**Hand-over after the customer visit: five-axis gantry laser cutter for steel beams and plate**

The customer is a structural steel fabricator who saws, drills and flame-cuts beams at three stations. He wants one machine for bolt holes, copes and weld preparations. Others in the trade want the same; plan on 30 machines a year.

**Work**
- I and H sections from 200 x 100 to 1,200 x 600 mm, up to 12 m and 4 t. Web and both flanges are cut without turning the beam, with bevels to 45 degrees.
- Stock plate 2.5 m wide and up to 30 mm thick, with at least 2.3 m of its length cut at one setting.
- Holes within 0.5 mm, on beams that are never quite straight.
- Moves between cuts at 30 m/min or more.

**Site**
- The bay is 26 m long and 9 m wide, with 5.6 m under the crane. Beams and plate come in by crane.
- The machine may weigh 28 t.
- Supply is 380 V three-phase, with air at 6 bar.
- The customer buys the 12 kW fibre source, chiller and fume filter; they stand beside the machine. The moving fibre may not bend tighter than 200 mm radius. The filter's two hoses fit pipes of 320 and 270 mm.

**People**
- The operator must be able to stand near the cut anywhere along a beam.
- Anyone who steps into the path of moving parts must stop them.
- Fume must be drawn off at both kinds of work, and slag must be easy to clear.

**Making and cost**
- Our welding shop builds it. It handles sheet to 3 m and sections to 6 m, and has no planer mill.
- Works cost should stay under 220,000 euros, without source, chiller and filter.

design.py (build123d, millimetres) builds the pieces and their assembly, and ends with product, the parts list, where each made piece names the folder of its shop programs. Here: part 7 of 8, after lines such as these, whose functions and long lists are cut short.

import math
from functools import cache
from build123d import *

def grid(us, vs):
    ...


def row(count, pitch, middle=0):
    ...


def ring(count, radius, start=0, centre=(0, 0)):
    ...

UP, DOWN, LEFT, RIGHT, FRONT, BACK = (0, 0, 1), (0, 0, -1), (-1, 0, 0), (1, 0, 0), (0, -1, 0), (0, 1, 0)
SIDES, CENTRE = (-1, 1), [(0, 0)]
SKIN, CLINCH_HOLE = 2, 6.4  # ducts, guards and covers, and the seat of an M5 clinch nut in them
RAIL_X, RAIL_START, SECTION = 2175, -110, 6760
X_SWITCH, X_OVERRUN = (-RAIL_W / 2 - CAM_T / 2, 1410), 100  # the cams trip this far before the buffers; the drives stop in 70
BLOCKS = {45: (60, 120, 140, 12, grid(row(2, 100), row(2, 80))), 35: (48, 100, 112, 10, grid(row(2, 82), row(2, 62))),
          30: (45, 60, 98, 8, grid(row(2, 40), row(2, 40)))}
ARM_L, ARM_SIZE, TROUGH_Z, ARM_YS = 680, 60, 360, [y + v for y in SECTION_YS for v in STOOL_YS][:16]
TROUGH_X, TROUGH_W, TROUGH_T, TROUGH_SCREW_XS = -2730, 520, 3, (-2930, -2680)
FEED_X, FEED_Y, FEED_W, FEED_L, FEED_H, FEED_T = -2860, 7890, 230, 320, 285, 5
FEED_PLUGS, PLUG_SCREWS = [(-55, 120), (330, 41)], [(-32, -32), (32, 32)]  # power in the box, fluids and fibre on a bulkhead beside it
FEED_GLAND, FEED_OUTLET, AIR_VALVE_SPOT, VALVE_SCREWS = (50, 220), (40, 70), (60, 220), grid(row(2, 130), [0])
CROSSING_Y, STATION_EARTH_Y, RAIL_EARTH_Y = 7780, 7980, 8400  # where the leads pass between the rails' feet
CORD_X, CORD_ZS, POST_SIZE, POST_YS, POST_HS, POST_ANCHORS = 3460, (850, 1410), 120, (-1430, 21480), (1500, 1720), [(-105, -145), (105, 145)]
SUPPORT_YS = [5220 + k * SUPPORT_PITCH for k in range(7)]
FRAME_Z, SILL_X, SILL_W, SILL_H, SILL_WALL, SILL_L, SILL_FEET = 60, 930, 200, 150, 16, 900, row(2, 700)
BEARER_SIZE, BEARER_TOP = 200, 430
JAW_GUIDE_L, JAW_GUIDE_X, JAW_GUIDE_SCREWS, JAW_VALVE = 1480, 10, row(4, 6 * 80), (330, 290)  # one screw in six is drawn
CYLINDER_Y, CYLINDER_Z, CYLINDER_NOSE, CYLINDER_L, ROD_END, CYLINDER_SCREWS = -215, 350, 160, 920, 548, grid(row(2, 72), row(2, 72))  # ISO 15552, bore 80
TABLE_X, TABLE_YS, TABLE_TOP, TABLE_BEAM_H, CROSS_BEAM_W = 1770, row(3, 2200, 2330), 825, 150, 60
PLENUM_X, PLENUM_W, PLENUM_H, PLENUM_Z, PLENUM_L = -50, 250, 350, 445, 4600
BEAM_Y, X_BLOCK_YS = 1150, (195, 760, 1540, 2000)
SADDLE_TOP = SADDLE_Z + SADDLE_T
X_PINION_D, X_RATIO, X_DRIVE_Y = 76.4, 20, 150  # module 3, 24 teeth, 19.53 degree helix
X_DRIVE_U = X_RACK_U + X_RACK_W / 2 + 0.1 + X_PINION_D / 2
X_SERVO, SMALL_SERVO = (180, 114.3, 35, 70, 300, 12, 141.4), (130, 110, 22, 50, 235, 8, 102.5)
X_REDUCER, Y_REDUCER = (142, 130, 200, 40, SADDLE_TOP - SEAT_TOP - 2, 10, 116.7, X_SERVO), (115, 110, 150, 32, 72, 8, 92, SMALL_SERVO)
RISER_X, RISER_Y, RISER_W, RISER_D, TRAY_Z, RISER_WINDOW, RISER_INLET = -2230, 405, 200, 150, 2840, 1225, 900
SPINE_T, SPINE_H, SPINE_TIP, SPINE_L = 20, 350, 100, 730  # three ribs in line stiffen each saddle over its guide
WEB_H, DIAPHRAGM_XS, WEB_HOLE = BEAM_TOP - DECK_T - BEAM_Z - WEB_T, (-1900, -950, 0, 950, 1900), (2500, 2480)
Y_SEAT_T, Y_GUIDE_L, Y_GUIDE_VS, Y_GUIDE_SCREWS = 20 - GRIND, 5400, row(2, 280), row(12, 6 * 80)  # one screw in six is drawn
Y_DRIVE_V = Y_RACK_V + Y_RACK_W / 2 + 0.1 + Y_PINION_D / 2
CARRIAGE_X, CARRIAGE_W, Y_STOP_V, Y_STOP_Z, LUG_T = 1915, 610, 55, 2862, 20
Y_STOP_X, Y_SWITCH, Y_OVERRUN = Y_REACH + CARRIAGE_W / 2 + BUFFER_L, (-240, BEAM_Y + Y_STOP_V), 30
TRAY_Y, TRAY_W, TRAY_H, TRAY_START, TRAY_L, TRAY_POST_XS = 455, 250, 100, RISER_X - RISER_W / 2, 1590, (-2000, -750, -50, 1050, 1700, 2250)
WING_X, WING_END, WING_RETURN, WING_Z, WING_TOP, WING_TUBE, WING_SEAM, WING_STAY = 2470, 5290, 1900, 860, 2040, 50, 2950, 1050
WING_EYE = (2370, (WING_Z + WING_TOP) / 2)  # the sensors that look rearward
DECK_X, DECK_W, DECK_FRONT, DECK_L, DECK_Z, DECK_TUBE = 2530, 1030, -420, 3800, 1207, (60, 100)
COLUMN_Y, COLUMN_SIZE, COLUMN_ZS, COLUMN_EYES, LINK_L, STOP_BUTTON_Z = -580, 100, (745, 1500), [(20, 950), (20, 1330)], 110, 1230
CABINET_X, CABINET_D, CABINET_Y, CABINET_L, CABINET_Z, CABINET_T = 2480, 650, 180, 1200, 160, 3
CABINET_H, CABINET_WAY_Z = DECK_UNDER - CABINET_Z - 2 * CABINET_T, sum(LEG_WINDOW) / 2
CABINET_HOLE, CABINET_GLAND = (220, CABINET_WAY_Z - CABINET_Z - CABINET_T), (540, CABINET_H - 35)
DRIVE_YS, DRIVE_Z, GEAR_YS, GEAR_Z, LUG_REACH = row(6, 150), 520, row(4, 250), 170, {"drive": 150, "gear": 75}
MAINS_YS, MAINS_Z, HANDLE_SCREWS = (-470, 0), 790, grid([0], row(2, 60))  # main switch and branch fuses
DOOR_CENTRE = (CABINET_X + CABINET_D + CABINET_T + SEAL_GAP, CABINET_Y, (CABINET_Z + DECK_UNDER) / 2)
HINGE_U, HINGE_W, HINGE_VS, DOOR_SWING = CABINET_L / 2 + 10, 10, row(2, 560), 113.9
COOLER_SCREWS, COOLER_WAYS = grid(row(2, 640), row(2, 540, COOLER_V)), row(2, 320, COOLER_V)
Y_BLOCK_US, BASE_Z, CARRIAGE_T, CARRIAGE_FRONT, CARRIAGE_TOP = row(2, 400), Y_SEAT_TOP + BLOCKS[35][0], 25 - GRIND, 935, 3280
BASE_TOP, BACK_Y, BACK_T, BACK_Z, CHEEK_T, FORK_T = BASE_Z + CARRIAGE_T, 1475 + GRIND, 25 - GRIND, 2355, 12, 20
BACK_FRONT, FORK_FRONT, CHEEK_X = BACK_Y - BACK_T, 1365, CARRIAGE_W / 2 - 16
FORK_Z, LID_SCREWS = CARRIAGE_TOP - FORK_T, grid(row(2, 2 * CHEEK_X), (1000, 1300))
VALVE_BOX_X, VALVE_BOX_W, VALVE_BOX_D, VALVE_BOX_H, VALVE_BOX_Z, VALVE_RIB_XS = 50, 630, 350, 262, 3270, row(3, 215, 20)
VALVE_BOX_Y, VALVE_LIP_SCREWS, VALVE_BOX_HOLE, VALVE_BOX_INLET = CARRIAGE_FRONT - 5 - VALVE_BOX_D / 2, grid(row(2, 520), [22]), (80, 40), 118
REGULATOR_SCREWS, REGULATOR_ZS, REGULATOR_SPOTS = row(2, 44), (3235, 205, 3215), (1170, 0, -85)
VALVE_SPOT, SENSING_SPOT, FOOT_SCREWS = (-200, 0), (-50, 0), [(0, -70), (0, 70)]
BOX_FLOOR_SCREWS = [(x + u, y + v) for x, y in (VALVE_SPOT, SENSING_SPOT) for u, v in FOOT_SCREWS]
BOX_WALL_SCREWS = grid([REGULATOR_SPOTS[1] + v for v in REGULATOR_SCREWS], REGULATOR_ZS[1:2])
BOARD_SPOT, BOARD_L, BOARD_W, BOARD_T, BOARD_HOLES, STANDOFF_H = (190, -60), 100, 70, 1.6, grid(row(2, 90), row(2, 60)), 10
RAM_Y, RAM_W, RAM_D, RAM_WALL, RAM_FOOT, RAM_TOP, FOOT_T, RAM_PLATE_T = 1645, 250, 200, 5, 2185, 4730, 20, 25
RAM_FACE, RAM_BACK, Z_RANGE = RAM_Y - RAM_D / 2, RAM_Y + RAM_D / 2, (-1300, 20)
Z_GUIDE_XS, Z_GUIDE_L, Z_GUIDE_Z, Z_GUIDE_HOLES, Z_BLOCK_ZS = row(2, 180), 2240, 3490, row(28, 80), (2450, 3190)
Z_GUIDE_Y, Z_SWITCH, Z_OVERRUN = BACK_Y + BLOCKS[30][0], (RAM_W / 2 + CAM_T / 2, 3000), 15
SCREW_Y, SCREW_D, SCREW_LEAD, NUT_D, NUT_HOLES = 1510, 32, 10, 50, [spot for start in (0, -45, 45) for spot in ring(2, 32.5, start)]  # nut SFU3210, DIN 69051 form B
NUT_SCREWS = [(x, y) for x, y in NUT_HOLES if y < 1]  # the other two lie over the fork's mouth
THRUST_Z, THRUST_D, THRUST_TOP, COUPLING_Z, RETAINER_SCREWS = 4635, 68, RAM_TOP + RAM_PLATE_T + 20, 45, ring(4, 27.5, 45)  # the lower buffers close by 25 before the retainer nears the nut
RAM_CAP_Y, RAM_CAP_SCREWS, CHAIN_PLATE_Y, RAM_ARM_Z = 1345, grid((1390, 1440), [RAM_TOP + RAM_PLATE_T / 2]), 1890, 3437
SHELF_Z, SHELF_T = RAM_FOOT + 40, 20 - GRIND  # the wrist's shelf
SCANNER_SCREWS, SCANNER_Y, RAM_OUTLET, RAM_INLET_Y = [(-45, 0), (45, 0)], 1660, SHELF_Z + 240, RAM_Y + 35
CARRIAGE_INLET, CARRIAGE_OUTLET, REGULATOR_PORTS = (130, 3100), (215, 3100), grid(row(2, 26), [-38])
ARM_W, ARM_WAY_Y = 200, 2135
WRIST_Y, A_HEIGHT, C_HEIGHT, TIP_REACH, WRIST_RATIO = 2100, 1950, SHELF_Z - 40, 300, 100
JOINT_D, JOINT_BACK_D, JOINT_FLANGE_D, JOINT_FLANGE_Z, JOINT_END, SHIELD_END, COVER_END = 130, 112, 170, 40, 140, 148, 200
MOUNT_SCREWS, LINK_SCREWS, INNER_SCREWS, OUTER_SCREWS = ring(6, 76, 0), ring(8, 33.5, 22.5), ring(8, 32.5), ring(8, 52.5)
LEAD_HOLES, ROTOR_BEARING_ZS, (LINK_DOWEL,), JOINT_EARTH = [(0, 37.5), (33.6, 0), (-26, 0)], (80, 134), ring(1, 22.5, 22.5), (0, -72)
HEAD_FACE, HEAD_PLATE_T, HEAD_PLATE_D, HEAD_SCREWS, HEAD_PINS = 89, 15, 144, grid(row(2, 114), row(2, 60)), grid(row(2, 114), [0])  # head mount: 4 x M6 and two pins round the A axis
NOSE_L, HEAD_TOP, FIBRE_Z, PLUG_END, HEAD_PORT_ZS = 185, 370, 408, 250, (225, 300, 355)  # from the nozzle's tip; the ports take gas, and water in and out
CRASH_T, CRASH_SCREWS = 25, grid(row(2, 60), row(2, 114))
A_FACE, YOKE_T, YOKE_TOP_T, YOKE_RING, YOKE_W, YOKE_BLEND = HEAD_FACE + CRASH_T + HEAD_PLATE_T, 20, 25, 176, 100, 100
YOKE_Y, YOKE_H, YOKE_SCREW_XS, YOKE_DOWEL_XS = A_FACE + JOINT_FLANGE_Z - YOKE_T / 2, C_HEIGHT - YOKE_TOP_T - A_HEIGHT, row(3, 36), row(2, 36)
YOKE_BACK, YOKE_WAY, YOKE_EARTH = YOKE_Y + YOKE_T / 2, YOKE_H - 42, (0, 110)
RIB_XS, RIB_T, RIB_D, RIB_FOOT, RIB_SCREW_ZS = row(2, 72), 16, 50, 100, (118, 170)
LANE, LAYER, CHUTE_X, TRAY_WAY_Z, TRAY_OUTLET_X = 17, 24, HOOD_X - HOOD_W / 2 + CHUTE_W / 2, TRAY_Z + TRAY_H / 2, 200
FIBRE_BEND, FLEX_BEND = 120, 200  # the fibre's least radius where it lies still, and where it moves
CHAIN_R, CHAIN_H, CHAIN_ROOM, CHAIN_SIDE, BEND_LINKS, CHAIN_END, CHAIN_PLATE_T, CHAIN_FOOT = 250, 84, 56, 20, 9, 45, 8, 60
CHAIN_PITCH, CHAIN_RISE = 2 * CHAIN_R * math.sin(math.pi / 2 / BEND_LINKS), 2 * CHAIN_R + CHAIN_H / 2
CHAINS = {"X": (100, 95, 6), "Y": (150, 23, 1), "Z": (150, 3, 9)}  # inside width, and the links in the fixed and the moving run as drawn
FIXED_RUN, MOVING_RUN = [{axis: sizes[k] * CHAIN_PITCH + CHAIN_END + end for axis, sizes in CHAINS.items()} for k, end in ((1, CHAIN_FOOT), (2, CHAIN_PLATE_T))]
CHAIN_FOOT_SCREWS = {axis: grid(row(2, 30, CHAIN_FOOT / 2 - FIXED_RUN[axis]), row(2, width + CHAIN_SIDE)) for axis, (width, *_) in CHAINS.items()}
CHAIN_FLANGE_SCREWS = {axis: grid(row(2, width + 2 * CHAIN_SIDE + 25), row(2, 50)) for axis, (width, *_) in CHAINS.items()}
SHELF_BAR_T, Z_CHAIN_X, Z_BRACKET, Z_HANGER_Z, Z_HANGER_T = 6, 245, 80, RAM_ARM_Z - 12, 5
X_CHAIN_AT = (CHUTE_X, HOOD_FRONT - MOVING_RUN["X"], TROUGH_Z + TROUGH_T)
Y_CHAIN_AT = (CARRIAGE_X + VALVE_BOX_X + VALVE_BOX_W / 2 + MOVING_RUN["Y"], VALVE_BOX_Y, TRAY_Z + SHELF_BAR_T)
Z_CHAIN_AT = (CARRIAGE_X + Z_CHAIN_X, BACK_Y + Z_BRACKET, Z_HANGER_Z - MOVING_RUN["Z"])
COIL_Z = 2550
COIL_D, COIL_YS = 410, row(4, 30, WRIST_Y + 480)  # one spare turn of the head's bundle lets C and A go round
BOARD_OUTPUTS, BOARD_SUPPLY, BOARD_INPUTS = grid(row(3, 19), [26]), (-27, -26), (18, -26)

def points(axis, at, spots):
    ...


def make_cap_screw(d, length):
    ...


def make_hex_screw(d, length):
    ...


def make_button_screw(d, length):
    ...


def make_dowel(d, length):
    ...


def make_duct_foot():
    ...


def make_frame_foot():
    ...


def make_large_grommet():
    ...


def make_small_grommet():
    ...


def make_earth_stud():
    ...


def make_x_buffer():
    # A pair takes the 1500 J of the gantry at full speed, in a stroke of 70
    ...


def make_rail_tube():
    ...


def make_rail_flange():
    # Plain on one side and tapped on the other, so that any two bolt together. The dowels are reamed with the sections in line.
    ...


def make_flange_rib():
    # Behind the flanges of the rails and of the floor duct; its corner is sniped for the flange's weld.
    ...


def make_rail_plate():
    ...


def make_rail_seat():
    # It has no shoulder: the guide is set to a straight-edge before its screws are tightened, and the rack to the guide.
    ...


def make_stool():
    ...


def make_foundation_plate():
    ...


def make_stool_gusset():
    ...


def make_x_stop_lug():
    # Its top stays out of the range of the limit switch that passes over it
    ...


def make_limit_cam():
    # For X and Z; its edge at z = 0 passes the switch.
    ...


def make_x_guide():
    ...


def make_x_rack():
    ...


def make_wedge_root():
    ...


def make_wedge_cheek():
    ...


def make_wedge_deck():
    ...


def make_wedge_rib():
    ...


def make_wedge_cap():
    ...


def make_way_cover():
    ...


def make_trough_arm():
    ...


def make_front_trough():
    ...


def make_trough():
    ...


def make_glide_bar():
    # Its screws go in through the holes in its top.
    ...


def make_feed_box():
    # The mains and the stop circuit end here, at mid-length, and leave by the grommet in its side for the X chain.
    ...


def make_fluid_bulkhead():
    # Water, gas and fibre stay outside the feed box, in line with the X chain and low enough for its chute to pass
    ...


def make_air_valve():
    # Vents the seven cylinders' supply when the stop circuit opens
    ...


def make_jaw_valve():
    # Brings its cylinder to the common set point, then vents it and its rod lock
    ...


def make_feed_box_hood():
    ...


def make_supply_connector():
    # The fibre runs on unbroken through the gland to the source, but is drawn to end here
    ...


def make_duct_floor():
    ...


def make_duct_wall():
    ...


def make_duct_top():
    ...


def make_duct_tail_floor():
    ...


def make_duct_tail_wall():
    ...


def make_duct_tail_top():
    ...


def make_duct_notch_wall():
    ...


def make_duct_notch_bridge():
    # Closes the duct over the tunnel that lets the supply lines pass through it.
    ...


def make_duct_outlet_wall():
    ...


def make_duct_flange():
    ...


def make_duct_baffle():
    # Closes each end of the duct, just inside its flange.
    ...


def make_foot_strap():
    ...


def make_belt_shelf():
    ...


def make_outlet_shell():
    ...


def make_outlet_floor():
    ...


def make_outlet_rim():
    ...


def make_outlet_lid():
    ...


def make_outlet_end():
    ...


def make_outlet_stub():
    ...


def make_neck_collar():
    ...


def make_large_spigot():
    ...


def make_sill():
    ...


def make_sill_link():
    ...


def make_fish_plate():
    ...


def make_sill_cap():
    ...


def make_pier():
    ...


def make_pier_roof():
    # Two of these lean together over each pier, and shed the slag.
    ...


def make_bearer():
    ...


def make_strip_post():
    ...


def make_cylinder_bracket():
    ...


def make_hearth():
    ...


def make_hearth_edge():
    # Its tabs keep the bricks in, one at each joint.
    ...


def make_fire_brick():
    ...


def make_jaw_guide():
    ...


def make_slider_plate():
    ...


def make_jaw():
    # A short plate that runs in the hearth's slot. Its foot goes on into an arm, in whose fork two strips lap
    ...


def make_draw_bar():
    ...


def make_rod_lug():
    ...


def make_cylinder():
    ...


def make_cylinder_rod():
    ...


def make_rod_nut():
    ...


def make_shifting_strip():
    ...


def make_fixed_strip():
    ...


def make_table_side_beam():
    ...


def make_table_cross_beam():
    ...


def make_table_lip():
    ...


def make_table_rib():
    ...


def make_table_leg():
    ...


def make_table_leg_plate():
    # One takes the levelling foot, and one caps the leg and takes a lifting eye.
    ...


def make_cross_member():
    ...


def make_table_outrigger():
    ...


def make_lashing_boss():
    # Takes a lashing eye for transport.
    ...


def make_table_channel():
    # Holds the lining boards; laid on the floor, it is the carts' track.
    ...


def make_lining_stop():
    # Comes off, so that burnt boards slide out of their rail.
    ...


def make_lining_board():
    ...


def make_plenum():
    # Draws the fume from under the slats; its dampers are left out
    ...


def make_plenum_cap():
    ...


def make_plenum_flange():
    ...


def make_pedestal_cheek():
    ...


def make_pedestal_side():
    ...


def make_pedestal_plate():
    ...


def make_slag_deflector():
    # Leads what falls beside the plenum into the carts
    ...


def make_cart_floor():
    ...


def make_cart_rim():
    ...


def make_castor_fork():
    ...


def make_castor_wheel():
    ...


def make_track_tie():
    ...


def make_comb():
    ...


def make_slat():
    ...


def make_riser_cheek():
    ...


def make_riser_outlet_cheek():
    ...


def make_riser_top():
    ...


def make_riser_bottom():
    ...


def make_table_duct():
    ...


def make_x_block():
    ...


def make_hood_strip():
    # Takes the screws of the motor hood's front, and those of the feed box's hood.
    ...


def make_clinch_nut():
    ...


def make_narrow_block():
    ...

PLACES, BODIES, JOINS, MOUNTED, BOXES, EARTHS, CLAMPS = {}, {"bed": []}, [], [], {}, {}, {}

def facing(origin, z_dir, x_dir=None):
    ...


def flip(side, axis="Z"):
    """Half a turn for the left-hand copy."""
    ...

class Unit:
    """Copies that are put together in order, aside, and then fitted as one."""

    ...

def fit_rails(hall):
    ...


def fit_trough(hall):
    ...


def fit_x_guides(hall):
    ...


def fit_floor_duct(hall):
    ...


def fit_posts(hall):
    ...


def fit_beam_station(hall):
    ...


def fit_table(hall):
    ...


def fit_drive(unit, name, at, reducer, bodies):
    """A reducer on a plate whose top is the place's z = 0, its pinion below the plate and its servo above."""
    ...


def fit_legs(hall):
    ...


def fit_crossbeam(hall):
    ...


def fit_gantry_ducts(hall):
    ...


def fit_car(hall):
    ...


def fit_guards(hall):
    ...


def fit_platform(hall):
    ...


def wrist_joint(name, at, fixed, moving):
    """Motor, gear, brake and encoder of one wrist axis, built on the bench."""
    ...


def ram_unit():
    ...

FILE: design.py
def fit_carriage(hall):
    carriage = Unit("carriage", (CARRIAGE_X, 0, 0), "carriage")
    base = carriage.put("Carriage base", (0, BEAM_Y, BASE_Z))
    back = carriage.put("Carriage back", (0, BACK_Y, BASE_Z), come=BACK, weld=base)
    cheeks = carriage.put("Carriage cheek", (-CHEEK_X, 0, 0), (CHEEK_X, 0, 0), weld=base + back)
    front = carriage.put("Carriage front", (0, CARRIAGE_FRONT, 0), come=FRONT, weld=base + cheeks)
    carriage.put("Z chain bracket", (Z_CHAIN_X, BACK_Y + Z_BRACKET / 2, Z_CHAIN_AT[2] + FIXED_RUN["Z"] - CHAIN_FOOT / 2), come=BACK, weld=back)
    carriage.put("Nut fork", (0, 0, FORK_Z), weld=back + cheeks)
    ribs = carriage.put("Valve box rib", *[(x, 0, 0) for x in VALVE_RIB_XS], come=FRONT, weld=front)
    box = Pos(VALVE_BOX_X, VALVE_BOX_Y, VALVE_BOX_Z)
    floor = Unit("valve box base", carriage.at * box, "carriage")
    tray = floor.put("Valve box base", weld=ribs)
    floor.clinch(tray, DOWN, points("z", 0, BOX_FLOOR_SCREWS))
    floor.clinch(tray, RIGHT, points("x", SKIN - VALVE_BOX_W / 2, BOX_WALL_SCREWS))
    for end in SIDES:
        floor.clinch(tray, (0, -end, 0), points("y", end * (VALVE_BOX_D / 2 - 2 * SKIN), VALVE_LIP_SCREWS))
    floor.grommet("Large", tray, (*VALVE_BOX_HOLE, SKIN), UP)
    floor.clinch(tray, LEFT, [(VALVE_BOX_W / 2 - SKIN, v, VALVE_BOX_INLET + w) for v, w in CHAIN_FLANGE_SCREWS["Y"]])
    carriage.fit(floor)
    carriage.grommet("Large", front, (CARRIAGE_INLET[0], CARRIAGE_FRONT, CARRIAGE_INLET[1]), FRONT)
    carriage.grommet("Large", back, (CARRIAGE_OUTLET[0], BACK_Y, CARRIAGE_OUTLET[1]), BACK)
    carriage.earth("carriage", base, (CARRIAGE_OUTLET[0], BEAM_Y - 50, BASE_TOP), UP)
    carriage.fit(ram_unit(), BACK, 200)
    for z in Z_BLOCK_ZS:
        carriage.screw(8, 35, FRONT, [(x + u, BACK_FRONT, z + v) for x in Z_GUIDE_XS for u, v in BLOCKS[30][4]], travel=250)
    carriage.screw(8, 35, UP, [(x, SCREW_Y + y, CARRIAGE_TOP + 12) for x, y in NUT_SCREWS], travel=400)
    carriage.put("Proximity switch", facing((Z_SWITCH[0], BACK_FRONT, Z_SWITCH[1]), FRONT), come=FRONT, travel=150)
    carriage.put("Proximity switch", (*Y_SWITCH, BASE_TOP), travel=40)
    fit_drive(carriage, "Y", Pos(0, BEAM_Y + Y_DRIVE_V, BASE_TOP), Y_REDUCER, ("Y pinion", "Y rotor"))
    spot = lambda u, v, z: tuple((box * Pos(u, v, z)).position)
    posts = [(BOARD_SPOT[0] + u, BOARD_SPOT[1] + v) for u, v in BOARD_HOLES]
    carriage.put("Standoff", *[spot(u, v, 0) for u, v in posts], press=tray)
    carriage.put("Output board", spot(*BOARD_SPOT, STANDOFF_H))
    carriage.screw(3, 16, UP, [spot(u, v, STANDOFF_H + BOARD_T) for u, v in posts])
    carriage.step([carriage.copy("Gas valve", spot(*VALVE_SPOT, SKIN)), carriage.copy("Height controller", spot(*SENSING_SPOT, SKIN))], UP, 270)
    carriage.screw(5, 8, UP, [spot(u, v, SKIN + 4) for u, v in BOX_FLOOR_SCREWS], "Button")
    regulators = [Pos(-CHEEK_X - CHEEK_T / 2, REGULATOR_SPOTS[0], REGULATOR_ZS[0]), box * Pos(-VALVE_BOX_W / 2, REGULATOR_SPOTS[1], REGULATOR_ZS[1]),
                  Pos(REGULATOR_SPOTS[2], CARRIAGE_FRONT, REGULATOR_ZS[2]) * Rot(Z=90)]
    for place, come in zip(regulators, (LEFT, LEFT, FRONT)):
        carriage.put("Filter regulator", place, come=come)
        carriage.screw(5, 8, come, [tuple((place * Pos(-3, v, 0)).position) for v in REGULATOR_SCREWS], "Button")
    carriage.put("Valve box cover", box, travel=270)
    for end in SIDES:
        carriage.screw(5, 8, (0, end, 0), [spot(u, end * VALVE_BOX_D / 2, z) for u, z in VALVE_LIP_SCREWS], "Button")
    hall.fit(carriage, UP, 900)
    hall.screw(10, 35, UP, [(CARRIAGE_X + x + v, BEAM_Y + y + u, BASE_TOP) for x, y in grid(Y_BLOCK_US, Y_GUIDE_VS) for u, v in BLOCKS[35][4]], body="carriage")
    hall.put("Carriage lid", (CARRIAGE_X, 0, FORK_Z), body="carriage")
    hall.screw(6, 14, UP, [(CARRIAGE_X + x, y, FORK_Z + 3) for x, y in LID_SCREWS], body="carriage")


CHAIN_PLACES = {"X": (facing(X_CHAIN_AT, UP, FRONT), "bed", "gantry"), "Y": (Pos(Y_CHAIN_AT), "gantry", "carriage"), "Z": (facing(Z_CHAIN_AT, BACK, DOWN), "carriage", "ram")}


def fit_chains(hall):
    for axis, (at, fixed, moving) in CHAIN_PLACES.items():
        chain = Unit(f"{axis} chain", at, fixed)
        chain.steps = hall.steps
        hall.steps.append({"put": [chain.copy(f"{axis} chain run"), chain.copy(f"{axis} chain bend", body=moving)], "in_place": "threaded"})
        chain.screw(5, 16, UP, points("z", CHAIN_PLATE_T, CHAIN_FOOT_SCREWS[axis]))
        chain.screw(5, 16, RIGHT, [(CHAIN_PLATE_T - MOVING_RUN[axis], v, CHAIN_RISE + w) for v, w in CHAIN_FLANGE_SCREWS[axis]], body=moving)


# The yoke's side stands toward the ram, which leaves the head's rear open for the fibre
WRIST = Pos(CARRIAGE_X, WRIST_Y, 0) * flip(-1)


def fit_wrist(hall):
    wrist = Unit("wrist", WRIST, "head")
    wrist.steps = hall.steps
    swivel, tilt = Pos(Z=C_HEIGHT), facing((0, A_FACE, A_HEIGHT), BACK, RIGHT)
    spots = lambda at, z, pattern: [tuple((at * Pos(u, v, z)).position) for u, v in pattern]
    upright = lambda y, pattern: [(x, y, A_HEIGHT + z) for x, z in pattern]
    wrist.fit(wrist_joint("C", WRIST * swivel, "ram", "yoke"))
    wrist.screw(6, 25, UP, spots(swivel, JOINT_FLANGE_Z + 12, MOUNT_SCREWS), body="ram")
    yoke = Unit("yoke", WRIST, "yoke")
    side = yoke.put("Yoke side", (0, YOKE_Y, A_HEIGHT))
    yoke.dowel(6, 20, UP, spots(swivel, -YOKE_TOP_T - 10, grid(YOKE_DOWEL_XS, [YOKE_Y])), side)
    yoke.put("Yoke rib", *[(x, YOKE_BACK, A_HEIGHT) for x in RIB_XS], come=BACK)
    yoke.screw(6, 25, FRONT, upright(YOKE_BACK - YOKE_T + 5, grid(RIB_XS, RIB_SCREW_ZS)))
    yoke.put("Yoke top", swivel)
    yoke.screw(8, 35, UP, spots(swivel, -5, grid(YOKE_SCREW_XS, [YOKE_Y])))
    yoke.screw(6, 40, UP, spots(swivel, 0, grid(RIB_XS, [YOKE_BACK + RIB_D - 15])))
    yoke.earth("yoke", [], *upright(YOKE_BACK, [YOKE_EARTH]), BACK)
    yoke.fit(wrist_joint("A", WRIST * tilt, "yoke", "head"), BACK)
    yoke.screw(6, 25, BACK, spots(tilt, JOINT_FLANGE_Z + 12, MOUNT_SCREWS))
    way_in = [(900, 0, 0), (0, 0, 3500)]  # down behind the beam, and across
    wrist.fit(yoke, DOWN, 30, way_in)
    wrist.screw(6, 40, DOWN, spots(swivel, -YOKE_TOP_T, LINK_SCREWS), body="yoke")
    plate = wrist.put("Head plate", (0, A_FACE, A_HEIGHT), come=FRONT)
    wrist.screw(6, 25, FRONT, spots(tilt, 6.5 - HEAD_PLATE_T, LINK_SCREWS), travel=60, onward=way_in)
    wrist.dowel(6, 20, FRONT, upright(A_FACE - 3, HEAD_PINS), plate)
    wrist.put("Crash mount", (0, HEAD_FACE + CRASH_T, A_HEIGHT), come=FRONT)
    wrist.screw(6, 25, FRONT, upright(HEAD_FACE + 12, CRASH_SCREWS))
    wrist.put("Cutting head", (0, 0, A_HEIGHT - TIP_REACH), come=FRONT)
    wrist.screw(6, 25, FRONT, upright(HEAD_FACE - 12, HEAD_SCREWS))


# ============================== Cables ==============================
GREY, MOTOR, DATA, FIBRE, HOSE, EARTH = "#58585c rubber", "#2a2a2c rubber", "#46504a rubber", "#6e6a50 rubber", "#3a3f47 rubber", "#66703c rubber"


def on(body, *corners, bend=0):
    return [(body, Vector(corner), bend, None) for corner in corners]


def in_chain(axis):
    """The way along a drag chain, from its foot to its flange; each corner has the directions in which its lanes spread."""
    (at, fixed, moving), width = CHAIN_PLACES[axis], CHAINS[axis][0]
    turned_to = lambda way: (at * Pos(way)).position - at.position
    corners = [(fixed, (-FIXED_RUN[axis], 0, CHAIN_H / 2), DOWN)]
    corners += [(moving, (CHAIN_R * u, 0, CHAIN_H / 2 + CHAIN_R * (1 + w)), (u, 0, w)) for u, w in ring(8, 1 / math.cos(math.pi / 8), -67.5)[:4]]
    corners += [(moving, (-MOVING_RUN[axis] - 10, 0, CHAIN_RISE), UP)]
    return [(body, (at * Pos(spot)).position, CHAIN_R * (0 < k < 5), (turned_to(BACK), turned_to(outward), width // LANE)) for k, (body, spot, outward) in enumerate(corners)]


def lane(k, way, shift=0):
    """One of sixteen lanes that stay apart whichever way the bundle runs; in a chain they lie in two layers."""
    def offset(spread):
        if not spread:
            return Vector(*[(n % 4 - 1.5) * LANE + shift for n in (k, k // 4, k + k // 4)])
        across, outward, columns = spread
        return across * (row(columns, LANE)[k % columns] + shift / 2) + outward * (row(2, -LAYER)[k // columns] + shift)

    return [(body, corner + offset(spread), bend, None) for body, corner, bend, spread in way]


def cable(d, finish, way):
    """A cable along a way. Each corner takes its own bend or the cable's, whichever is wider, as far as its legs allow."""
    legs, least = [b[1] - a[1] for a, b in zip(way, way[1:])], FIBRE_BEND if finish == FIBRE else 4.5 * d
    turns = [math.radians(min(before.get_angle(after), 170)) for before, after in zip(legs, legs[1:])]
    wanted = [0, *[max(bend, least) * math.tan(turn / 2) for (_, _, bend, _), turn in zip(way[1:], turns)], 0]
    room = [min(1, 0.99 * leg.length / max(a + b, 1)) for leg, a, b in zip(legs, wanted, wanted[1:])]
    through = [(*way[0][:2], legs[0])]
    for k, (body, corner, *_) in enumerate(way[1:-1]):
        reach = wanted[k + 1] * min(room[k:k + 2])
        through += [(body, corner + leg.normalized() * end * reach, leg) for end, leg in zip(SIDES, legs[k:k + 2]) if end < 0 or reach > 0.5]
    through.append((*way[-1][:2], legs[-1]))
    return {"d": d, "finish": finish, "through": [[body, [round(v, 1) for v in at], [round(v, 3) for v in heading.normalized()]] for body, at, heading in through]}

def route_cables():
    feed_z, hole_x = TROUGH_Z + TROUGH_T, CABINET_X + CABINET_HOLE[0]
    inlet, outlet = [(CARRIAGE_X + x, z) for x, z in (CARRIAGE_INLET, CARRIAGE_OUTLET)]
    box = lambda u, v, z: (CARRIAGE_X + VALVE_BOX_X + u, VALVE_BOX_Y + v, VALVE_BOX_Z + z)
    board = lambda spot: on("carriage", *[box(BOARD_SPOT[0] + spot[0], BOARD_SPOT[1] + spot[1], z) for z in (110, STANDOFF_H + BOARD_T + 9)])
    controller = lambda k: on("carriage", *[box(SENSING_SPOT[0] + 40 * (k % 2) - 20, 24 * (k // 2) - 36, z) for z in (150, SKIN + 60)])
    valve = lambda k, z: on("carriage", *[box(VALVE_SPOT[0] + u, 26 * k - 39, height) for u, height in ((75, 160), (75, z), (30, z))])
    wrist = lambda body, *corners: on(body, *[(WRIST * Pos(corner)).position for corner in corners])

    def plug(k, n):
        x, z = FEED_X + FEED_PLUGS[k][0] + 12 * (n % 3 - 1), feed_z + FEED_PLUGS[k][1] + 12 * (n // 3) - 6
        return on("bed", (x, FEED_Y + FEED_L / 2 - 25, z), (x, FEED_Y + 80, z))

    def device(depth, y, z, reach=160):
        x, y, z = CABINET_X + CABINET_T + depth + 14, CABINET_Y + y, CABINET_Z + CABINET_T + z
        return on("gantry", (x + reach, y, z), (x, y, z))

    drive = lambda k, z, reach=160: device(190, DRIVE_YS[k], DRIVE_Z + z, reach)
    relay, supply, contactor, bar = [lambda z, reach=160, depth=depth, y=y: device(depth, y, GEAR_Z + z, reach) for depth, y in zip((115, 130, 120, 12), GEAR_YS)]
    switch, fuses = [lambda v, z, reach=160, depth=depth, y=y: device(depth, y + v, MAINS_Z + z, reach) for depth, y in zip((120, 70), MAINS_YS)]
    stud = lambda name: list(EARTHS[name])

    def from_above(end):
        return on("gantry", (end[0][1].X, end[0][1].Y, CABINET_WAY_Z)) + end

    # Feed box, X chain, chute and riser; the lines cross the trough in the low lanes, under the chute and the chain's upper run
    out_of_box = on("bed", *[(x, FEED_Y + FEED_OUTLET[0], feed_z + FEED_OUTLET[1]) for x in (FEED_X + 30, CHUTE_X)])
    x_chain = in_chain("X") + on("gantry", (CHUTE_X, X_DRIVE_Y, RISER_INLET), (CHUTE_X, RISER_Y, RISER_INLET), (RISER_X, RISER_Y, RISER_INLET))
    riser_top = on("gantry", (RISER_X, RISER_Y, TRAY_WAY_Z), (RISER_X + 300, TRAY_Y, TRAY_WAY_Z))
    # From the tray's right end through the beam and the right leg into the cabinet
    right_leg = on("gantry", (RAIL_X, BEAM_Y, WEB_HOLE[1]), (RAIL_X, BEAM_Y, CABINET_WAY_Z), (hole_x, BEAM_Y, CABINET_WAY_Z), (hole_x, CABINET_Y + CABINET_L / 2 - 120, CABINET_WAY_Z))
    to_cabinet = on("gantry", (WEB_HOLE[0], TRAY_Y, TRAY_WAY_Z), (WEB_HOLE[0], TRAY_Y, WEB_HOLE[1]), (WEB_HOLE[0], BEAM_Y, WEB_HOLE[1])) + right_leg
    mains = x_chain + riser_top + to_cabinet
    # The Y chain ends at the valve box's right wall, and its lines go on through the box's floor into the carriage
    _, loop_y, loop_z = box(*VALVE_BOX_HOLE, VALVE_BOX_INLET)
    y_chain = on("gantry", *[(TRAY_OUTLET_X, y, TRAY_WAY_Z) for y in (TRAY_Y, VALVE_BOX_Y)]) + in_chain("Y") + on("carriage", (inlet[0], loop_y, loop_z))
    in_box = on("carriage", box(*VALVE_BOX_HOLE, 190))
    in_carriage = on("carriage", (inlet[0], loop_y, inlet[1]), (inlet[0], CARRIAGE_FRONT + 90, inlet[1]))
    # The Z chain hangs from the bracket under the carriage's outlet to the hanger on the hose arm
    chain_y, over_arm = (RAM_BACK + CHAIN_PLATE_Y) / 2, RAM_ARM_Z + 145
    z_chain = in_carriage + on("carriage", (outlet[0], BEAM_Y, outlet[1]), (outlet[0], Z_CHAIN_AT[1] + CHAIN_H / 2, outlet[1])) + in_chain("Z") + on(
        "ram", (Z_CHAIN_AT[0], Z_CHAIN_AT[1] + CHAIN_RISE, over_arm))
    up_ram = z_chain + on("ram", (CARRIAGE_X, chain_y, 3860))
    in_ram = up_ram + on("ram", (CARRIAGE_X, chain_y, RAM_TOP + 110), (CARRIAGE_X, RAM_INLET_Y, RAM_TOP + 110), (CARRIAGE_X, RAM_INLET_Y, RAM_OUTLET))
    to_wrist = in_ram + on("ram", (CARRIAGE_X, WRIST_Y - 170, RAM_OUTLET))
    # The head's bundle hangs from the arm's grommet, and makes its spare turn behind the wrist
    plug_z = A_HEIGHT - TIP_REACH + FIBRE_Z
    coil = [(CARRIAGE_X + u * COIL_D, y, COIL_Z + w * COIL_D) for y, (u, w) in zip(COIL_YS, ((0, 0), (1, 0), (1, 1), (0, 1)))]
    to_head = z_chain + on("ram", (CARRIAGE_X, ARM_WAY_Y, over_arm)) + on(
        "ram", (CARRIAGE_X, ARM_WAY_Y, RAM_ARM_Z - 180), (CARRIAGE_X, COIL_YS[0], COIL_Z + COIL_D), *coil, bend=FLEX_BEND)
    behind_head = on("head", (CARRIAGE_X, COIL_YS[-1], plug_z), bend=FLEX_BEND)
    from_feed, from_cabinet = x_chain + riser_top + y_chain, to_cabinet[::-1] + y_chain
    head = lambda k, reach, v, z, u=76: lane(k, behind_head) + wrist("head", (reach, -PLUG_END, plug_z - 40), *[(x, v, A_HEIGHT - TIP_REACH + z) for x in (reach, u)])

    # Supply, network and stop loop
    door_way = on("gantry", (DOOR_CENTRE[0] - 120, CABINET_Y + HINGE_U - 150, CABINET_Z + 200))
    runs = [(22, GREY, plug(0, 1) + lane(4, out_of_box) + lane(5, mains) + switch(20, -25, 330)),
            (7, DATA, plug(0, 3) + lane(0, out_of_box + mains) + from_above(drive(0, 80))),
            (10, GREY, plug(0, 5) + lane(14, out_of_box) + lane(3, mains) + from_above(relay(28, 300))),
            (16, GREY, switch(-22, -30, 140)[::-1] + contactor(25, 140)), (8, GREY, switch(-22, 0, 120)[::-1] + supply(0, 110)),
            (5, GREY, supply(-30, 70)[::-1] + relay(-28, 85)), (5, GREY, relay(-14, 190)[::-1] + contactor(-30, 185)),
            (16, GREY, contactor(-8, 200)[::-1] + fuses(0, 20, 250)), (5, GREY, relay(0, 140)[::-1] + drive(0, -40, 65)), (5, GREY, supply(15, 100)[::-1] + drive(2, -20, 40)),
            *[(10, GREY, fuses(v, -15, 190 + 12 * k)[::-1] + drive(k, -80, 70 + 12 * k)) for k, v in enumerate(row(6, 25))],
            (8, GREY, switch(-22, 25, 260)[::-1] + door_way + on("door", *[(DOOR_CENTRE[0] + x, CABINET_Y + 200, DOOR_CENTRE[2] + COOLER_WAYS[0]) for x in (-60, CABINET_T)]))]
    runs += [(d, finish, drive(k, z + 10, 60)[::-1] + drive(k + 1, z - 10, 60)) for k in range(5) for d, finish, z in ((6, DATA, 60), (4, GREY, -30))]

    # The floor leads pass between the rails' feet, and cross the beam station under the second support's hearth
    def crossing(k, side):
        way = on("bed", *[(side * x, y + 16 * k - 40, 10) for x, y in ((SILL_X + 270, SUPPORT_YS[1]), (SILL_X + 570, CROSSING_Y))])
        return way[::side]

    def from_box(k):
        x = FEED_X + FEED_GLAND[0] + 16 * k - 40
        return on("bed", (x, FEED_Y + FEED_L, feed_z + FEED_GLAND[1]), (x, FEED_Y + FEED_L, 10), (x, CROSSING_Y + 16 * k - 40, 10)) + crossing(k, -1)

    def gland(n, u, z):
        return plug(0, n)[:1] + on("bed", (FEED_X + FEED_PLUGS[0][0], FEED_Y + 50, feed_z + 150), *[(FEED_X + FEED_GLAND[0] + u, FEED_Y + v, feed_z + FEED_GLAND[1] + z) for v in (90, FEED_L / 2 + 50)])

    # Earth: the supply's fifth core ends on the bar, and the other leads branch out from there and from the feed box, stud to stud
    across = lambda x, y: on("bed", (x, y, 8))
    runs += [(8, EARTH, way) for way in (
        switch(22, 25, 100)[::-1] + bar(-38, 208), bar(-20, 300)[::-1] + door_way + stud("door"),
        from_above(bar(30, 400))[::-1] + lane(8, from_cabinet + in_carriage, 5) + stud("carriage"),
        stud("carriage")[::-1] + lane(9, to_wrist[len(in_carriage):], 5) + stud("ram"),
        gland(1, 0, 12) + stud("feed box"), stud("feed box")[::-1] + stud("duct"),
        stud("feed box")[::-1] + from_box(5) + crossing(5, 1)[:1] + across(SILL_X + 270, STATION_EARTH_Y) + stud("station"),
        stud("station")[::-1] + across(SILL_X + 300, STATION_EARTH_Y + 30) + across(RAIL_X - 400, RAIL_EARTH_Y) + stud("right rail"),
        stud("station")[::-1] + across(SILL_X + 330, STATION_EARTH_Y) + across(SILL_X + 330, TABLE_YS[2] + 200) + across(PLENUM_X + TABLE_X, TABLE_YS[2] + 200) + stud("table"))]
    runs += [(3, EARTH, stud("ram")[::-1] + wrist("ram", (-95, 0, SHELF_Z + 60)) + stud("C housing")), (3, EARTH, stud("yoke")[::-1] + stud("A housing"))]
    # X drives, their limit switches and the rear barrier sensors
    servo_z = SADDLE_TOP + X_REDUCER[2] + X_SERVO[4] - 65
    left, right, switch_z = -RAIL_X - X_DRIVE_U + X_SERVO[0] / 2 + 30, RAIL_X + X_DRIVE_U, SADDLE_TOP + 30
    runs += [(14, MOTOR, on("gantry", (left, X_DRIVE_Y, servo_z), (left + 110, X_DRIVE_Y, servo_z), (left + 110, 230, servo_z), (RISER_X, 230, servo_z), (RISER_X, RISER_Y, servo_z))
              + lane(9, riser_top + to_cabinet) + from_above(drive(0, 20, 220))),
             (14, MOTOR, on("gantry", (right, X_DRIVE_Y + X_SERVO[0] / 2 + 30, servo_z), (right, 420, servo_z), (right, 420, CABINET_WAY_Z), (right, 880, CABINET_WAY_Z))
              + lane(6, on("gantry", (hole_x, 880, CABINET_WAY_Z)) + right_leg[-1:]) + from_above(drive(1, 20, 220)))]
    for side in SIDES:
        x, eye, low = side * (RAIL_X + X_SWITCH[0]), side * WING_EYE[0], WING_Z + WING_TUBE + 20
        way = on("gantry", (side * hole_x, X_SWITCH[1], CABINET_WAY_Z))
        way += on("gantry", (-hole_x, BEAM_Y, CABINET_WAY_Z), (-RAIL_X, BEAM_Y, CABINET_WAY_Z), (-RAIL_X, BEAM_Y, WEB_HOLE[1])) + right_leg if side < 0 else right_leg[-1:]
        sensor = on("gantry", *[(eye, WING_END - v, z) for v, z in ((36, WING_EYE[1]), (100, WING_EYE[1]), (100, low))], (eye, X_SWITCH[1] + 100, low), (eye, X_SWITCH[1], CABINET_WAY_Z))
        over_rib = on("gantry", *[(at, X_SWITCH[1], SADDLE_TOP + SPINE_H + 20) for at in (x, side * RAIL_X)], (side * RAIL_X, X_SWITCH[1], CABINET_WAY_Z))
        runs += [(5, GREY, on("gantry", (x, X_SWITCH[1], switch_z)) + over_rib + lane(9 + (side > 0), way) + from_above(drive(side > 0, 40, 120))),
                 (5, GREY, sensor + lane(5 + (side > 0), way, 4) + from_above(relay(-14 + 7 * side, 320 + 10 * side)))]
    # Y and Z drives, the valve box and the carriage's switches
    y_socket, z_socket = (CARRIAGE_X + SMALL_SERVO[0] / 2 + 30, BEAM_Y + Y_DRIVE_V, BASE_TOP + Y_REDUCER[2] + SMALL_SERVO[4] - 65), (CARRIAGE_X, SCREW_Y + SMALL_SERVO[0] / 2 + 30, THRUST_TOP + SMALL_SERVO[4] - 65)
    runs += [(12, MOTOR, from_above(drive(2, 20, 220))[::-1] + lane(10, from_cabinet + in_carriage) + on("carriage", (y_socket[0] + 130, *y_socket[1:]), y_socket)),
             (12, MOTOR, from_above(drive(3, 20, 220))[::-1] + lane(11, from_cabinet + up_ram) + on("ram", (CARRIAGE_X, chain_y, z_socket[2]), z_socket)),
             (6, GREY, from_above(relay(36, 250))[::-1] + lane(14, from_cabinet + in_box, -4) + board(BOARD_SUPPLY)),
             (7, GREY, from_above(supply(30, 260))[::-1] + lane(14, from_cabinet + in_box, 4) + controller(3)),
             (7, DATA, from_above(drive(5, 85, 120))[::-1] + lane(15, from_cabinet + in_box) + controller(0)),
             (6, GREY, controller(1)[::-1] + board(BOARD_INPUTS)), (5, GREY, controller(2)[::-1] + on("carriage", *[box(VALVE_SPOT[0] + 12, VALVE_SPOT[1], z) for z in (190, SKIN + 140)])),
             (5, GREY, board(BOARD_OUTPUTS[2])[::-1] + on("carriage", *[box(*VALVE_SPOT, z) for z in (220, SKIN + 140)])),
             (5, GREY, on("carriage", *[(CARRIAGE_X + Y_SWITCH[0], Y_SWITCH[1], z) for z in (BASE_TOP + 30, 3030)], (CARRIAGE_X + Y_SWITCH[0], CARRIAGE_FRONT + 90, 3030))
              + lane(0, in_carriage[::-1] + in_box) + controller(4)),
             (5, GREY, on("carriage", *[(CARRIAGE_X + Z_SWITCH[0], y, Z_SWITCH[1]) for y in (BACK_FRONT - 30, BACK_FRONT - 130)]) + lane(3, in_carriage[::-1] + in_box) + controller(5))]

    # Wrist: the C leads enter its cover; the A leads and the yoke's earth pass through its wire tube and go down between the ribs
    def down_yoke(u, v, depth):
        level_z, behind = A_HEIGHT + YOKE_WAY + v, YOKE_BACK + 30 + v
        return wrist("ram", (u, v, RAM_OUTLET)) + wrist("yoke", (u, v, level_z), (u, behind, level_z), (u, behind, A_HEIGHT + depth + v))

    for n, (d, finish, spot, z, bore) in enumerate(zip((6, 3, 4), (MOTOR, GREY, DATA), LEAD_HOLES, (128, 160, 178), ((-3.4, 0), (1.5, 4.2), (2, -3.6)))):
        for k, axis in enumerate("CA"):
            if n == 1:
                way = board(BOARD_OUTPUTS[k])[::-1] + lane((6, 2)[k], in_box + to_wrist)
            else:
                way = from_above(drive(4 + k, 20 + 10 * n, 220))[::-1] + lane(12 + k, from_cabinet + to_wrist, 3 * (n - 1))
            if axis == "C":
                way += wrist("ram", *[(*spot, height) for height in (RAM_OUTLET - 30, C_HEIGHT + z)])
            else:
                back = A_FACE + COVER_END + 45
                way += down_yoke(*bore, 130) + wrist("yoke", (bore[0], back, A_HEIGHT + 75 + bore[1]), *[(spot[0], at, A_HEIGHT - spot[1]) for at in (back, A_FACE + z)])
            runs.append((d, finish, way))
    runs.append((3, EARTH, stud("ram")[::-1] + wrist("ram", (-60, 100, RAM_OUTLET)) + down_yoke(4.6, 0.9, 145) + stud("yoke")))
    # Head, crash switch and scanner
    runs += [(14, FIBRE, plug(1, 1)[:1] + lane(1, from_feed + to_head) + behind_head + wrist("head", (0, -PLUG_END, plug_z))),
             *[(8, HOSE, plug(1, 2 * k) + lane(7 + k, from_feed + to_head) + head(7 + k, 140 - 15 * k, -10, z)) for k, z in enumerate(HEAD_PORT_ZS[1:])],
             (10, HOSE, valve(0, 22)[::-1] + lane(4, in_box + to_head) + head(4, 155, -10, HEAD_PORT_ZS[0])),
             (7, GREY, controller(6)[::-1] + lane(15, in_box + to_head) + head(15, 110, 20, TIP_REACH - 45, 46)),
             (4, GREY, from_above(relay(21, 340))[::-1] + lane(0, from_cabinet + to_head) + head(0, 170, HEAD_FACE + CRASH_T / 2, TIP_REACH, HEAD_PLATE_D / 2 + 10)),
             (7, GREY, controller(7)[::-1] + lane(14, in_box + in_ram) + on("ram", *[(CARRIAGE_X, SCANNER_Y + 55, z) for z in (RAM_FOOT + 90, RAM_FOOT - FOOT_T)]))]
    # Oxygen in hose of 8, nitrogen and air in hose of 12 x 9 for 25 bar, each through its regulator to the valve
    cheek = CARRIAGE_X - CHEEK_X - CHEEK_T / 2 - 3
    for k, (v, z) in enumerate(REGULATOR_PORTS):
        ports = [in_carriage + on("carriage", (cheek + 110, CARRIAGE_FRONT + 90, inlet[1]), *[(x, REGULATOR_SPOTS[0] + v, REGULATOR_ZS[0] + z) for x in (cheek + 110, cheek)]),
                 on("carriage", *[box(u - VALVE_BOX_W / 2, REGULATOR_SPOTS[1] + v, REGULATOR_ZS[1] + z) for u in (50, -3)]),
                 in_carriage + on("carriage", *[(CARRIAGE_X + REGULATOR_SPOTS[2] + v, y, REGULATOR_ZS[2] + z) for y in (CARRIAGE_FRONT + 90, CARRIAGE_FRONT - 3)])]
        for n, (number, d, port) in enumerate(zip((6, 4, 2), (8, 12, 12), ports)):
            if k == 0:
                way = plug(1, 3 + n) + lane(number, from_feed + port[:-2]) + port[-2:]
            else:
                way = port[:-3:-1] + ([] if n == 1 else lane(7 + n, port[-3::-1] + in_box)) + valve(n + 1, 40)
            runs.append((d, HOSE, way))
    # Platform sensors and stop button
    entry = (CABINET_X + CABINET_GLAND[0], CABINET_Z + CABINET_T + CABINET_GLAND[1])
    starts = [[(CORD_X + u, COLUMN_Y + v, z) for v in (-14, 15 + 12 * k)] for k, (u, z) in enumerate(COLUMN_EYES)] + [[(CORD_X + u, COLUMN_Y, STOP_BUTTON_Z) for u in (20, -25)]]
    for k, start in enumerate(starts):
        (x, y, _), z = start[1], entry[1] + 7 * (k - 1)
        runs.append((5, GREY, on("gantry", *start, (x, y, z), (CORD_X, COLUMN_Y + 35, z), (CORD_X, DECK_FRONT - 35, z), (entry[0], DECK_FRONT - 35, z), (entry[0], CABINET_Y + GEAR_YS[0], z)) + relay(7 * k, 230)))
    # Trip cords and their switches
    for k, z in enumerate(CORD_ZS):
        face, beside, along = POST_YS[1] - POST_SIZE / 2, CORD_X + 70 + 8 * k, RAIL_X + 340 - 16 * k
        runs += [(10, "#a08a6c rubber", on("bed", (CORD_X, POST_YS[0] + POST_SIZE / 2 + 40, z), (CORD_X, face - 100, z))),
                 (6, GREY, gland(2 * k, -8, 10 * k - 5) + from_box(3 + k) + crossing(3 + k, 1)
                  + on("bed", (along, CROSSING_Y + 8 + 16 * k, 10), (along, face - 30, 8 + 8 * k), (beside, face - 30, 32 + 8 * k), (beside, face - 30, z + 60), (CORD_X + 35, face - 30, z + 60)))]
    # Air passes the dump valve, and goes with the fieldbus from jaw valve to jaw valve, outside the right sills
    dump = lambda v, reach: on("bed", *[(FEED_X + FEED_W / 2 + 20, FEED_Y + AIR_VALVE_SPOT[0] + v, feed_z + AIR_VALVE_SPOT[1] + math.copysign(z, reach)) for z in (abs(reach), 30)])
    runs += [(5, GREY, gland(5, 8, 5) + on("bed", (FEED_X + FEED_W / 2 + 20, FEED_Y + FEED_L / 2 + 50, feed_z + AIR_VALVE_SPOT[1] + 55)) + dump(-20, 55)),
             (12, HOSE, plug(1, 5)[:1] + on("bed", (FEED_X + FEED_W / 2 + 20, FEED_Y + FEED_L / 2 - 75, feed_z + 65)) + dump(-30, -110))]
    jaw_valve = lambda y, u, z: on("bed", *[(JAW_VALVE[0] + u, y - BEARER_SIZE / 2 - 20, height) for height in (z, JAW_VALVE[1] - 30)])
    for k, (d, finish, source) in enumerate(((12, HOSE, dump(30, -80)[::-1] + on("bed", (FEED_X + FEED_W / 2 + 20, FEED_Y + FEED_L - 50, feed_z + 140))), (7, DATA, gland(4, 8, -5)))):
        u, z = 16 * k - 8, 26 + 14 * k
        sideways = lambda y, end: on("bed", (SILL_X + 150, y - BEARER_SIZE / 2 - 20 + 25 * end, z)) + jaw_valve(y, u + 36 * end, z)
        runs.append((d, finish, source + from_box(k) + jaw_valve(SUPPORT_YS[1], u, 10)))
        runs += [(d, finish, sideways(a, 1)[::-1] + sideways(b, -1)) for a, b in zip(SUPPORT_YS, SUPPORT_YS[1:])]
    # Each jaw valve's two hoses, its rod lock hose and its stroke sensor's lead
    for y in SUPPORT_YS:
        for k, (d, finish, x) in enumerate(((8, HOSE, 22), (6, HOSE, 110), (5, DATA, CYLINDER_L / 1.5 - 10), (8, HOSE, CYLINDER_L - 22))):
            start, low = (JAW_VALVE[0] + 24 * k - 36, JAW_VALVE[1]), CYLINDER_Z - 100 - 12 * k
            runs.append((d, finish, on("bed", (start[0], y - BEARER_SIZE / 2 - 36, start[1]), (start[0], y + CYLINDER_Y, start[1]), (start[0], y + CYLINDER_Y, low),
                                       *[(CYLINDER_NOSE - x, y + CYLINDER_Y, z) for z in (low, CYLINDER_Z - (44 if k == 1 else 47))])))
    return [cable(*run) for run in runs]


if __name__ == "__main__":
    hall = Unit("machine")
    for fit in (fit_rails, fit_trough, fit_x_guides, fit_floor_duct, fit_beam_station, fit_table, fit_legs, fit_crossbeam, fit_car,
                fit_guards, fit_platform, fit_gantry_ducts, fit_carriage, fit_chains, fit_wrist, fit_posts):
        fit(hall)

    assembly = Compound(children=[
        *[place * make_rail_tube() for place in PLACES["Rail tube"]],  # Rail tube
        *[place * make_rail_flange() for place in PLACES["Rail flange"]],  # Rail flange
        *[place * make_flange_rib() for place in PLACES["Flange rib"]],  # Flange rib
        *[place * make_rail_seat() for place in PLACES["Rail seat"]],  # Rail seat
        *[place * make_stool() for place in PLACES["Stool"]],  # Stool
        *[place * make_foundation_plate() for place in PLACES["Foundation plate"]],  # Foundation plate
        *[place * make_stool_gusset() for place in PLACES["Stool gusset"]],  # Stool gusset
        *[place * make_x_stop_lug() for place in PLACES["X stop lug"]],  # X stop lug
        *[place * make_limit_cam() for place in PLACES["Limit cam"]],  # Limit cam
        *[place * make_trough_arm() for place in PLACES["Trough arm"]],  # Trough arm
        *[place * make_hex_screw(16, 45) for place in PLACES["Hex screw M16x45"]],  # Hex screw M16x45
        *[place * make_dowel(8, 40) for place in PLACES["Dowel 8x40"]],  # Dowel 8x40
        *[place * make_rail_plate() for place in PLACES["Rail plate"]],  # Rail plate
        *[place * make_earth_stud() for place in PLACES["Earth stud"]],  # Earth stud
        *[place * make_front_trough() for place in PLACES["Front trough"]],  # Front trough
        *[place * make_trough() for place in PLACES["Trough"]],  # Trough
        *[place * make_clinch_nut() for place in PLACES["Clinch nut"]],  # Clinch nut
        *[place * make_feed_box() for place in PLACES["Feed box"]],  # Feed box
        *[place * make_hood_strip() for place in PLACES["Hood strip"]],  # Hood strip
        *[place * make_fluid_bulkhead() for place in PLACES["Fluid bulkhead"]],  # Fluid bulkhead
        *[place * make_cap_screw(6, 14) for place in PLACES["Cap screw M6x14"]],  # Cap screw M6x14
        *[place * make_glide_bar() for place in PLACES["Glide bar"]],  # Glide bar
        *[place * make_small_grommet() for place in PLACES["Small grommet"]],  # Small grommet
        *[place * make_large_grommet() for place in PLACES["Large grommet"]],  # Large grommet
        *[place * make_air_valve() for place in PLACES["Air valve"]],  # Air valve
        *[place * make_hex_screw(5, 16) for place in PLACES["Hex screw M5x16"]],  # Hex screw M5x16
        *[place * make_supply_connector() for place in PLACES["Supply connector"]],  # Supply connector
        *[place * make_feed_box_hood() for place in PLACES["Feed box hood"]],  # Feed box hood
        *[place * make_button_screw(5, 8) for place in PLACES["Button screw M5x8"]],  # Button screw M5x8
        *[place * make_x_block() for place in PLACES["X block"]],  # X block
        *[place * make_x_guide() for place in PLACES["X guide"]],  # X guide
        *[place * make_cap_screw(12, 45) for place in PLACES["Cap screw M12x45"]],  # Cap screw M12x45
        *[place * make_x_rack() for place in PLACES["X rack"]],  # X rack
        *[place * make_cap_screw(8, 35) for place in PLACES["Cap screw M8x35"]],  # Cap screw M8x35
        *[place * make_x_buffer() for place in PLACES["X buffer"]],  # X buffer
        *[place * make_wedge_root() for place in PLACES["Wedge root"]],  # Wedge root
        *[place * make_wedge_deck() for place in PLACES["Wedge deck"]],  # Wedge deck
        *[place * make_wedge_cheek() for place in PLACES["Wedge cheek"]],  # Wedge cheek
        *[place * make_wedge_rib() for place in PLACES["Wedge rib"]],  # Wedge rib
        *[place * make_wedge_cap() for place in PLACES["Wedge cap"]],  # Wedge cap
        *[place * make_way_cover() for place in PLACES["Way cover"]],  # Way cover
        *[place * make_duct_floor() for place in PLACES["Duct floor"]],  # Duct floor
        *[place * make_duct_wall() for place in PLACES["Duct wall"]],  # Duct wall
        *[place * make_duct_top() for place in PLACES["Duct top"]],  # Duct top
        *[place * make_duct_baffle() for place in PLACES["Duct baffle"]],  # Duct baffle
        *[place * make_duct_flange() for place in PLACES["Duct flange"]],  # Duct flange
        *[place * make_belt_shelf() for place in PLACES["Belt shelf"]],  # Belt shelf
        *[place * make_foot_strap() for place in PLACES["Foot strap"]],  # Foot strap
        *[place * make_duct_foot() for place in PLACES["Duct foot"]],  # Duct foot
        *[place * make_duct_notch_wall() for place in PLACES["Duct notch wall"]],  # Duct notch wall
        *[place * make_duct_notch_bridge() for place in PLACES["Duct notch bridge"]],  # Duct notch bridge
        *[place * make_hex_screw(8, 16) for place in PLACES["Hex screw M8x16"]],  # Hex screw M8x16
        *[place * make_duct_outlet_wall() for place in PLACES["Duct outlet wall"]],  # Duct outlet wall
        *[place * make_outlet_stub() for place in PLACES["Outlet stub"]],  # Outlet stub
        *[place * make_neck_collar() for place in PLACES["Neck collar"]],  # Neck collar
        *[place * make_outlet_floor() for place in PLACES["Outlet floor"]],  # Outlet floor
        *[place * make_outlet_shell() for place in PLACES["Outlet shell"]],  # Outlet shell
        *[place * make_outlet_rim() for place in PLACES["Outlet rim"]],  # Outlet rim
        *[place * make_outlet_lid() for place in PLACES["Outlet lid"]],  # Outlet lid
        *[place * make_outlet_end() for place in PLACES["Outlet end"]],  # Outlet end
        *[place * make_large_spigot() for place in PLACES["Large spigot"]],  # Large spigot
        *[place * make_duct_tail_floor() for place in PLACES["Duct tail floor"]],  # Duct tail floor
        *[place * make_duct_tail_wall() for place in PLACES["Duct tail wall"]],  # Duct tail wall
        *[place * make_duct_tail_top() for place in PLACES["Duct tail top"]],  # Duct tail top
        *[place * make_bearer() for place in PLACES["Bearer"]],  # Bearer
        *[place * make_pier() for place in PLACES["Pier"]],  # Pier
        *[place * make_sill() for place in PLACES["Sill"]],  # Sill
        *[place * make_pier_roof() for place in PLACES["Pier roof"]],  # Pier roof
        *[place * make_sill_cap() for place in PLACES["Sill cap"]],  # Sill cap
        *[place * make_strip_post() for place in PLACES["Strip post"]],  # Strip post
        *[place * make_cylinder_bracket() for place in PLACES["Cylinder bracket"]],  # Cylinder bracket
        *[place * make_jaw_valve() for place in PLACES["Jaw valve"]],  # Jaw valve
        *[place * make_frame_foot() for place in PLACES["Frame foot"]],  # Frame foot

        *[place * make_sill_link() for place in PLACES["Sill link"]],  # Sill link
        *[place * make_fish_plate() for place in PLACES["Fish plate"]],  # Fish plate
        *[place * make_hex_screw(12, 30) for place in PLACES["Hex screw M12x30"]],  # Hex screw M12x30
        *[place * make_jaw_guide() for place in PLACES["Jaw guide"]],  # Jaw guide
        *[place * make_narrow_block() for place in PLACES["Narrow block"]],  # Narrow block
        *[place * make_cylinder() for place in PLACES["Cylinder"]],  # Cylinder
        *[place * make_cylinder_rod() for place in PLACES["Cylinder rod"]],  # Cylinder rod
        *[place * make_hex_screw(10, 35) for place in PLACES["Hex screw M10x35"]],  # Hex screw M10x35
        *[place * make_slider_plate() for place in PLACES["Slider plate"]],  # Slider plate
        *[place * make_jaw() for place in PLACES["Jaw"]],  # Jaw
        *[place * make_draw_bar() for place in PLACES["Draw bar"]],  # Draw bar
        *[place * make_rod_lug() for place in PLACES["Rod lug"]],  # Rod lug
        *[place * make_rod_nut() for place in PLACES["Rod nut"]],  # Rod nut
        *[place * make_hearth() for place in PLACES["Hearth"]],  # Hearth
        *[place * make_hearth_edge() for place in PLACES["Hearth edge"]],  # Hearth edge
        *[place * make_fire_brick() for place in PLACES["Fire brick"]],  # Fire brick
        *[place * make_shifting_strip() for place in PLACES["Shifting strip"]],  # Shifting strip
        *[place * make_fixed_strip() for place in PLACES["Fixed strip"]],  # Fixed strip
        *[place * make_track_tie() for place in PLACES["Track tie"]],  # Track tie
        *[place * make_table_channel() for place in PLACES["Table channel"]],  # Table channel
        *[place * make_table_cross_beam() for place in PLACES["Table cross beam"]],  # Table cross beam
        *[place * make_table_leg() for place in PLACES["Table leg"]],  # Table leg
        *[place * make_table_side_beam() for place in PLACES["Table side beam"]],  # Table side beam
        *[place * make_table_lip() for place in PLACES["Table lip"]],  # Table lip
        *[place * make_table_rib() for place in PLACES["Table rib"]],  # Table rib
        *[place * make_table_leg_plate() for place in PLACES["Table leg plate"]],  # Table leg plate
        *[place * make_plenum() for place in PLACES["Plenum"]],  # Plenum
        *[place * make_plenum_cap() for place in PLACES["Plenum cap"]],  # Plenum cap
        *[place * make_plenum_flange() for place in PLACES["Plenum flange"]],  # Plenum flange
        *[place * make_cross_member() for place in PLACES["Cross member"]],  # Cross member
        *[place * make_table_outrigger() for place in PLACES["Table outrigger"]],  # Table outrigger
        *[place * make_lashing_boss() for place in PLACES["Lashing boss"]],  # Lashing boss
        *[place * make_pedestal_cheek() for place in PLACES["Pedestal cheek"]],  # Pedestal cheek
        *[place * make_pedestal_side() for place in PLACES["Pedestal side"]],  # Pedestal side
        *[place * make_slag_deflector() for place in PLACES["Slag deflector"]],  # Slag deflector
        *[place * make_pedestal_plate() for place in PLACES["Pedestal plate"]],  # Pedestal plate
        *[place * make_comb() for place in PLACES["Comb"]],  # Comb
        *[place * make_lining_board() for place in PLACES["Lining board"]],  # Lining board
        *[place * make_lining_stop() for place in PLACES["Lining stop"]],  # Lining stop
        *[place * make_cap_screw(6, 40) for place in PLACES["Cap screw M6x40"]],  # Cap screw M6x40
        *[place * make_cart_floor() for place in PLACES["Cart floor"]],  # Cart floor
        *[place * make_cart_rim() for place in PLACES["Cart rim"]],  # Cart rim
        *[place * make_castor_fork() for place in PLACES["Castor fork"]],  # Castor fork
        *[place * make_castor_wheel() for place in PLACES["Castor wheel"]],  # Castor wheel
        *[place * make_slat() for place in PLACES["Slat"]],  # Slat
        *[place * make_riser_outlet_cheek() for place in PLACES["Riser outlet cheek"]],  # Riser outlet cheek
        *[place * make_riser_top() for place in PLACES["Riser top"]],  # Riser top
        *[place * make_riser_bottom() for place in PLACES["Riser bottom"]],  # Riser bottom
        *[place * make_riser_cheek() for place in PLACES["Riser cheek"]],  # Riser cheek
        *[place * make_table_duct() for place in PLACES["Table duct"]],  # Table duct
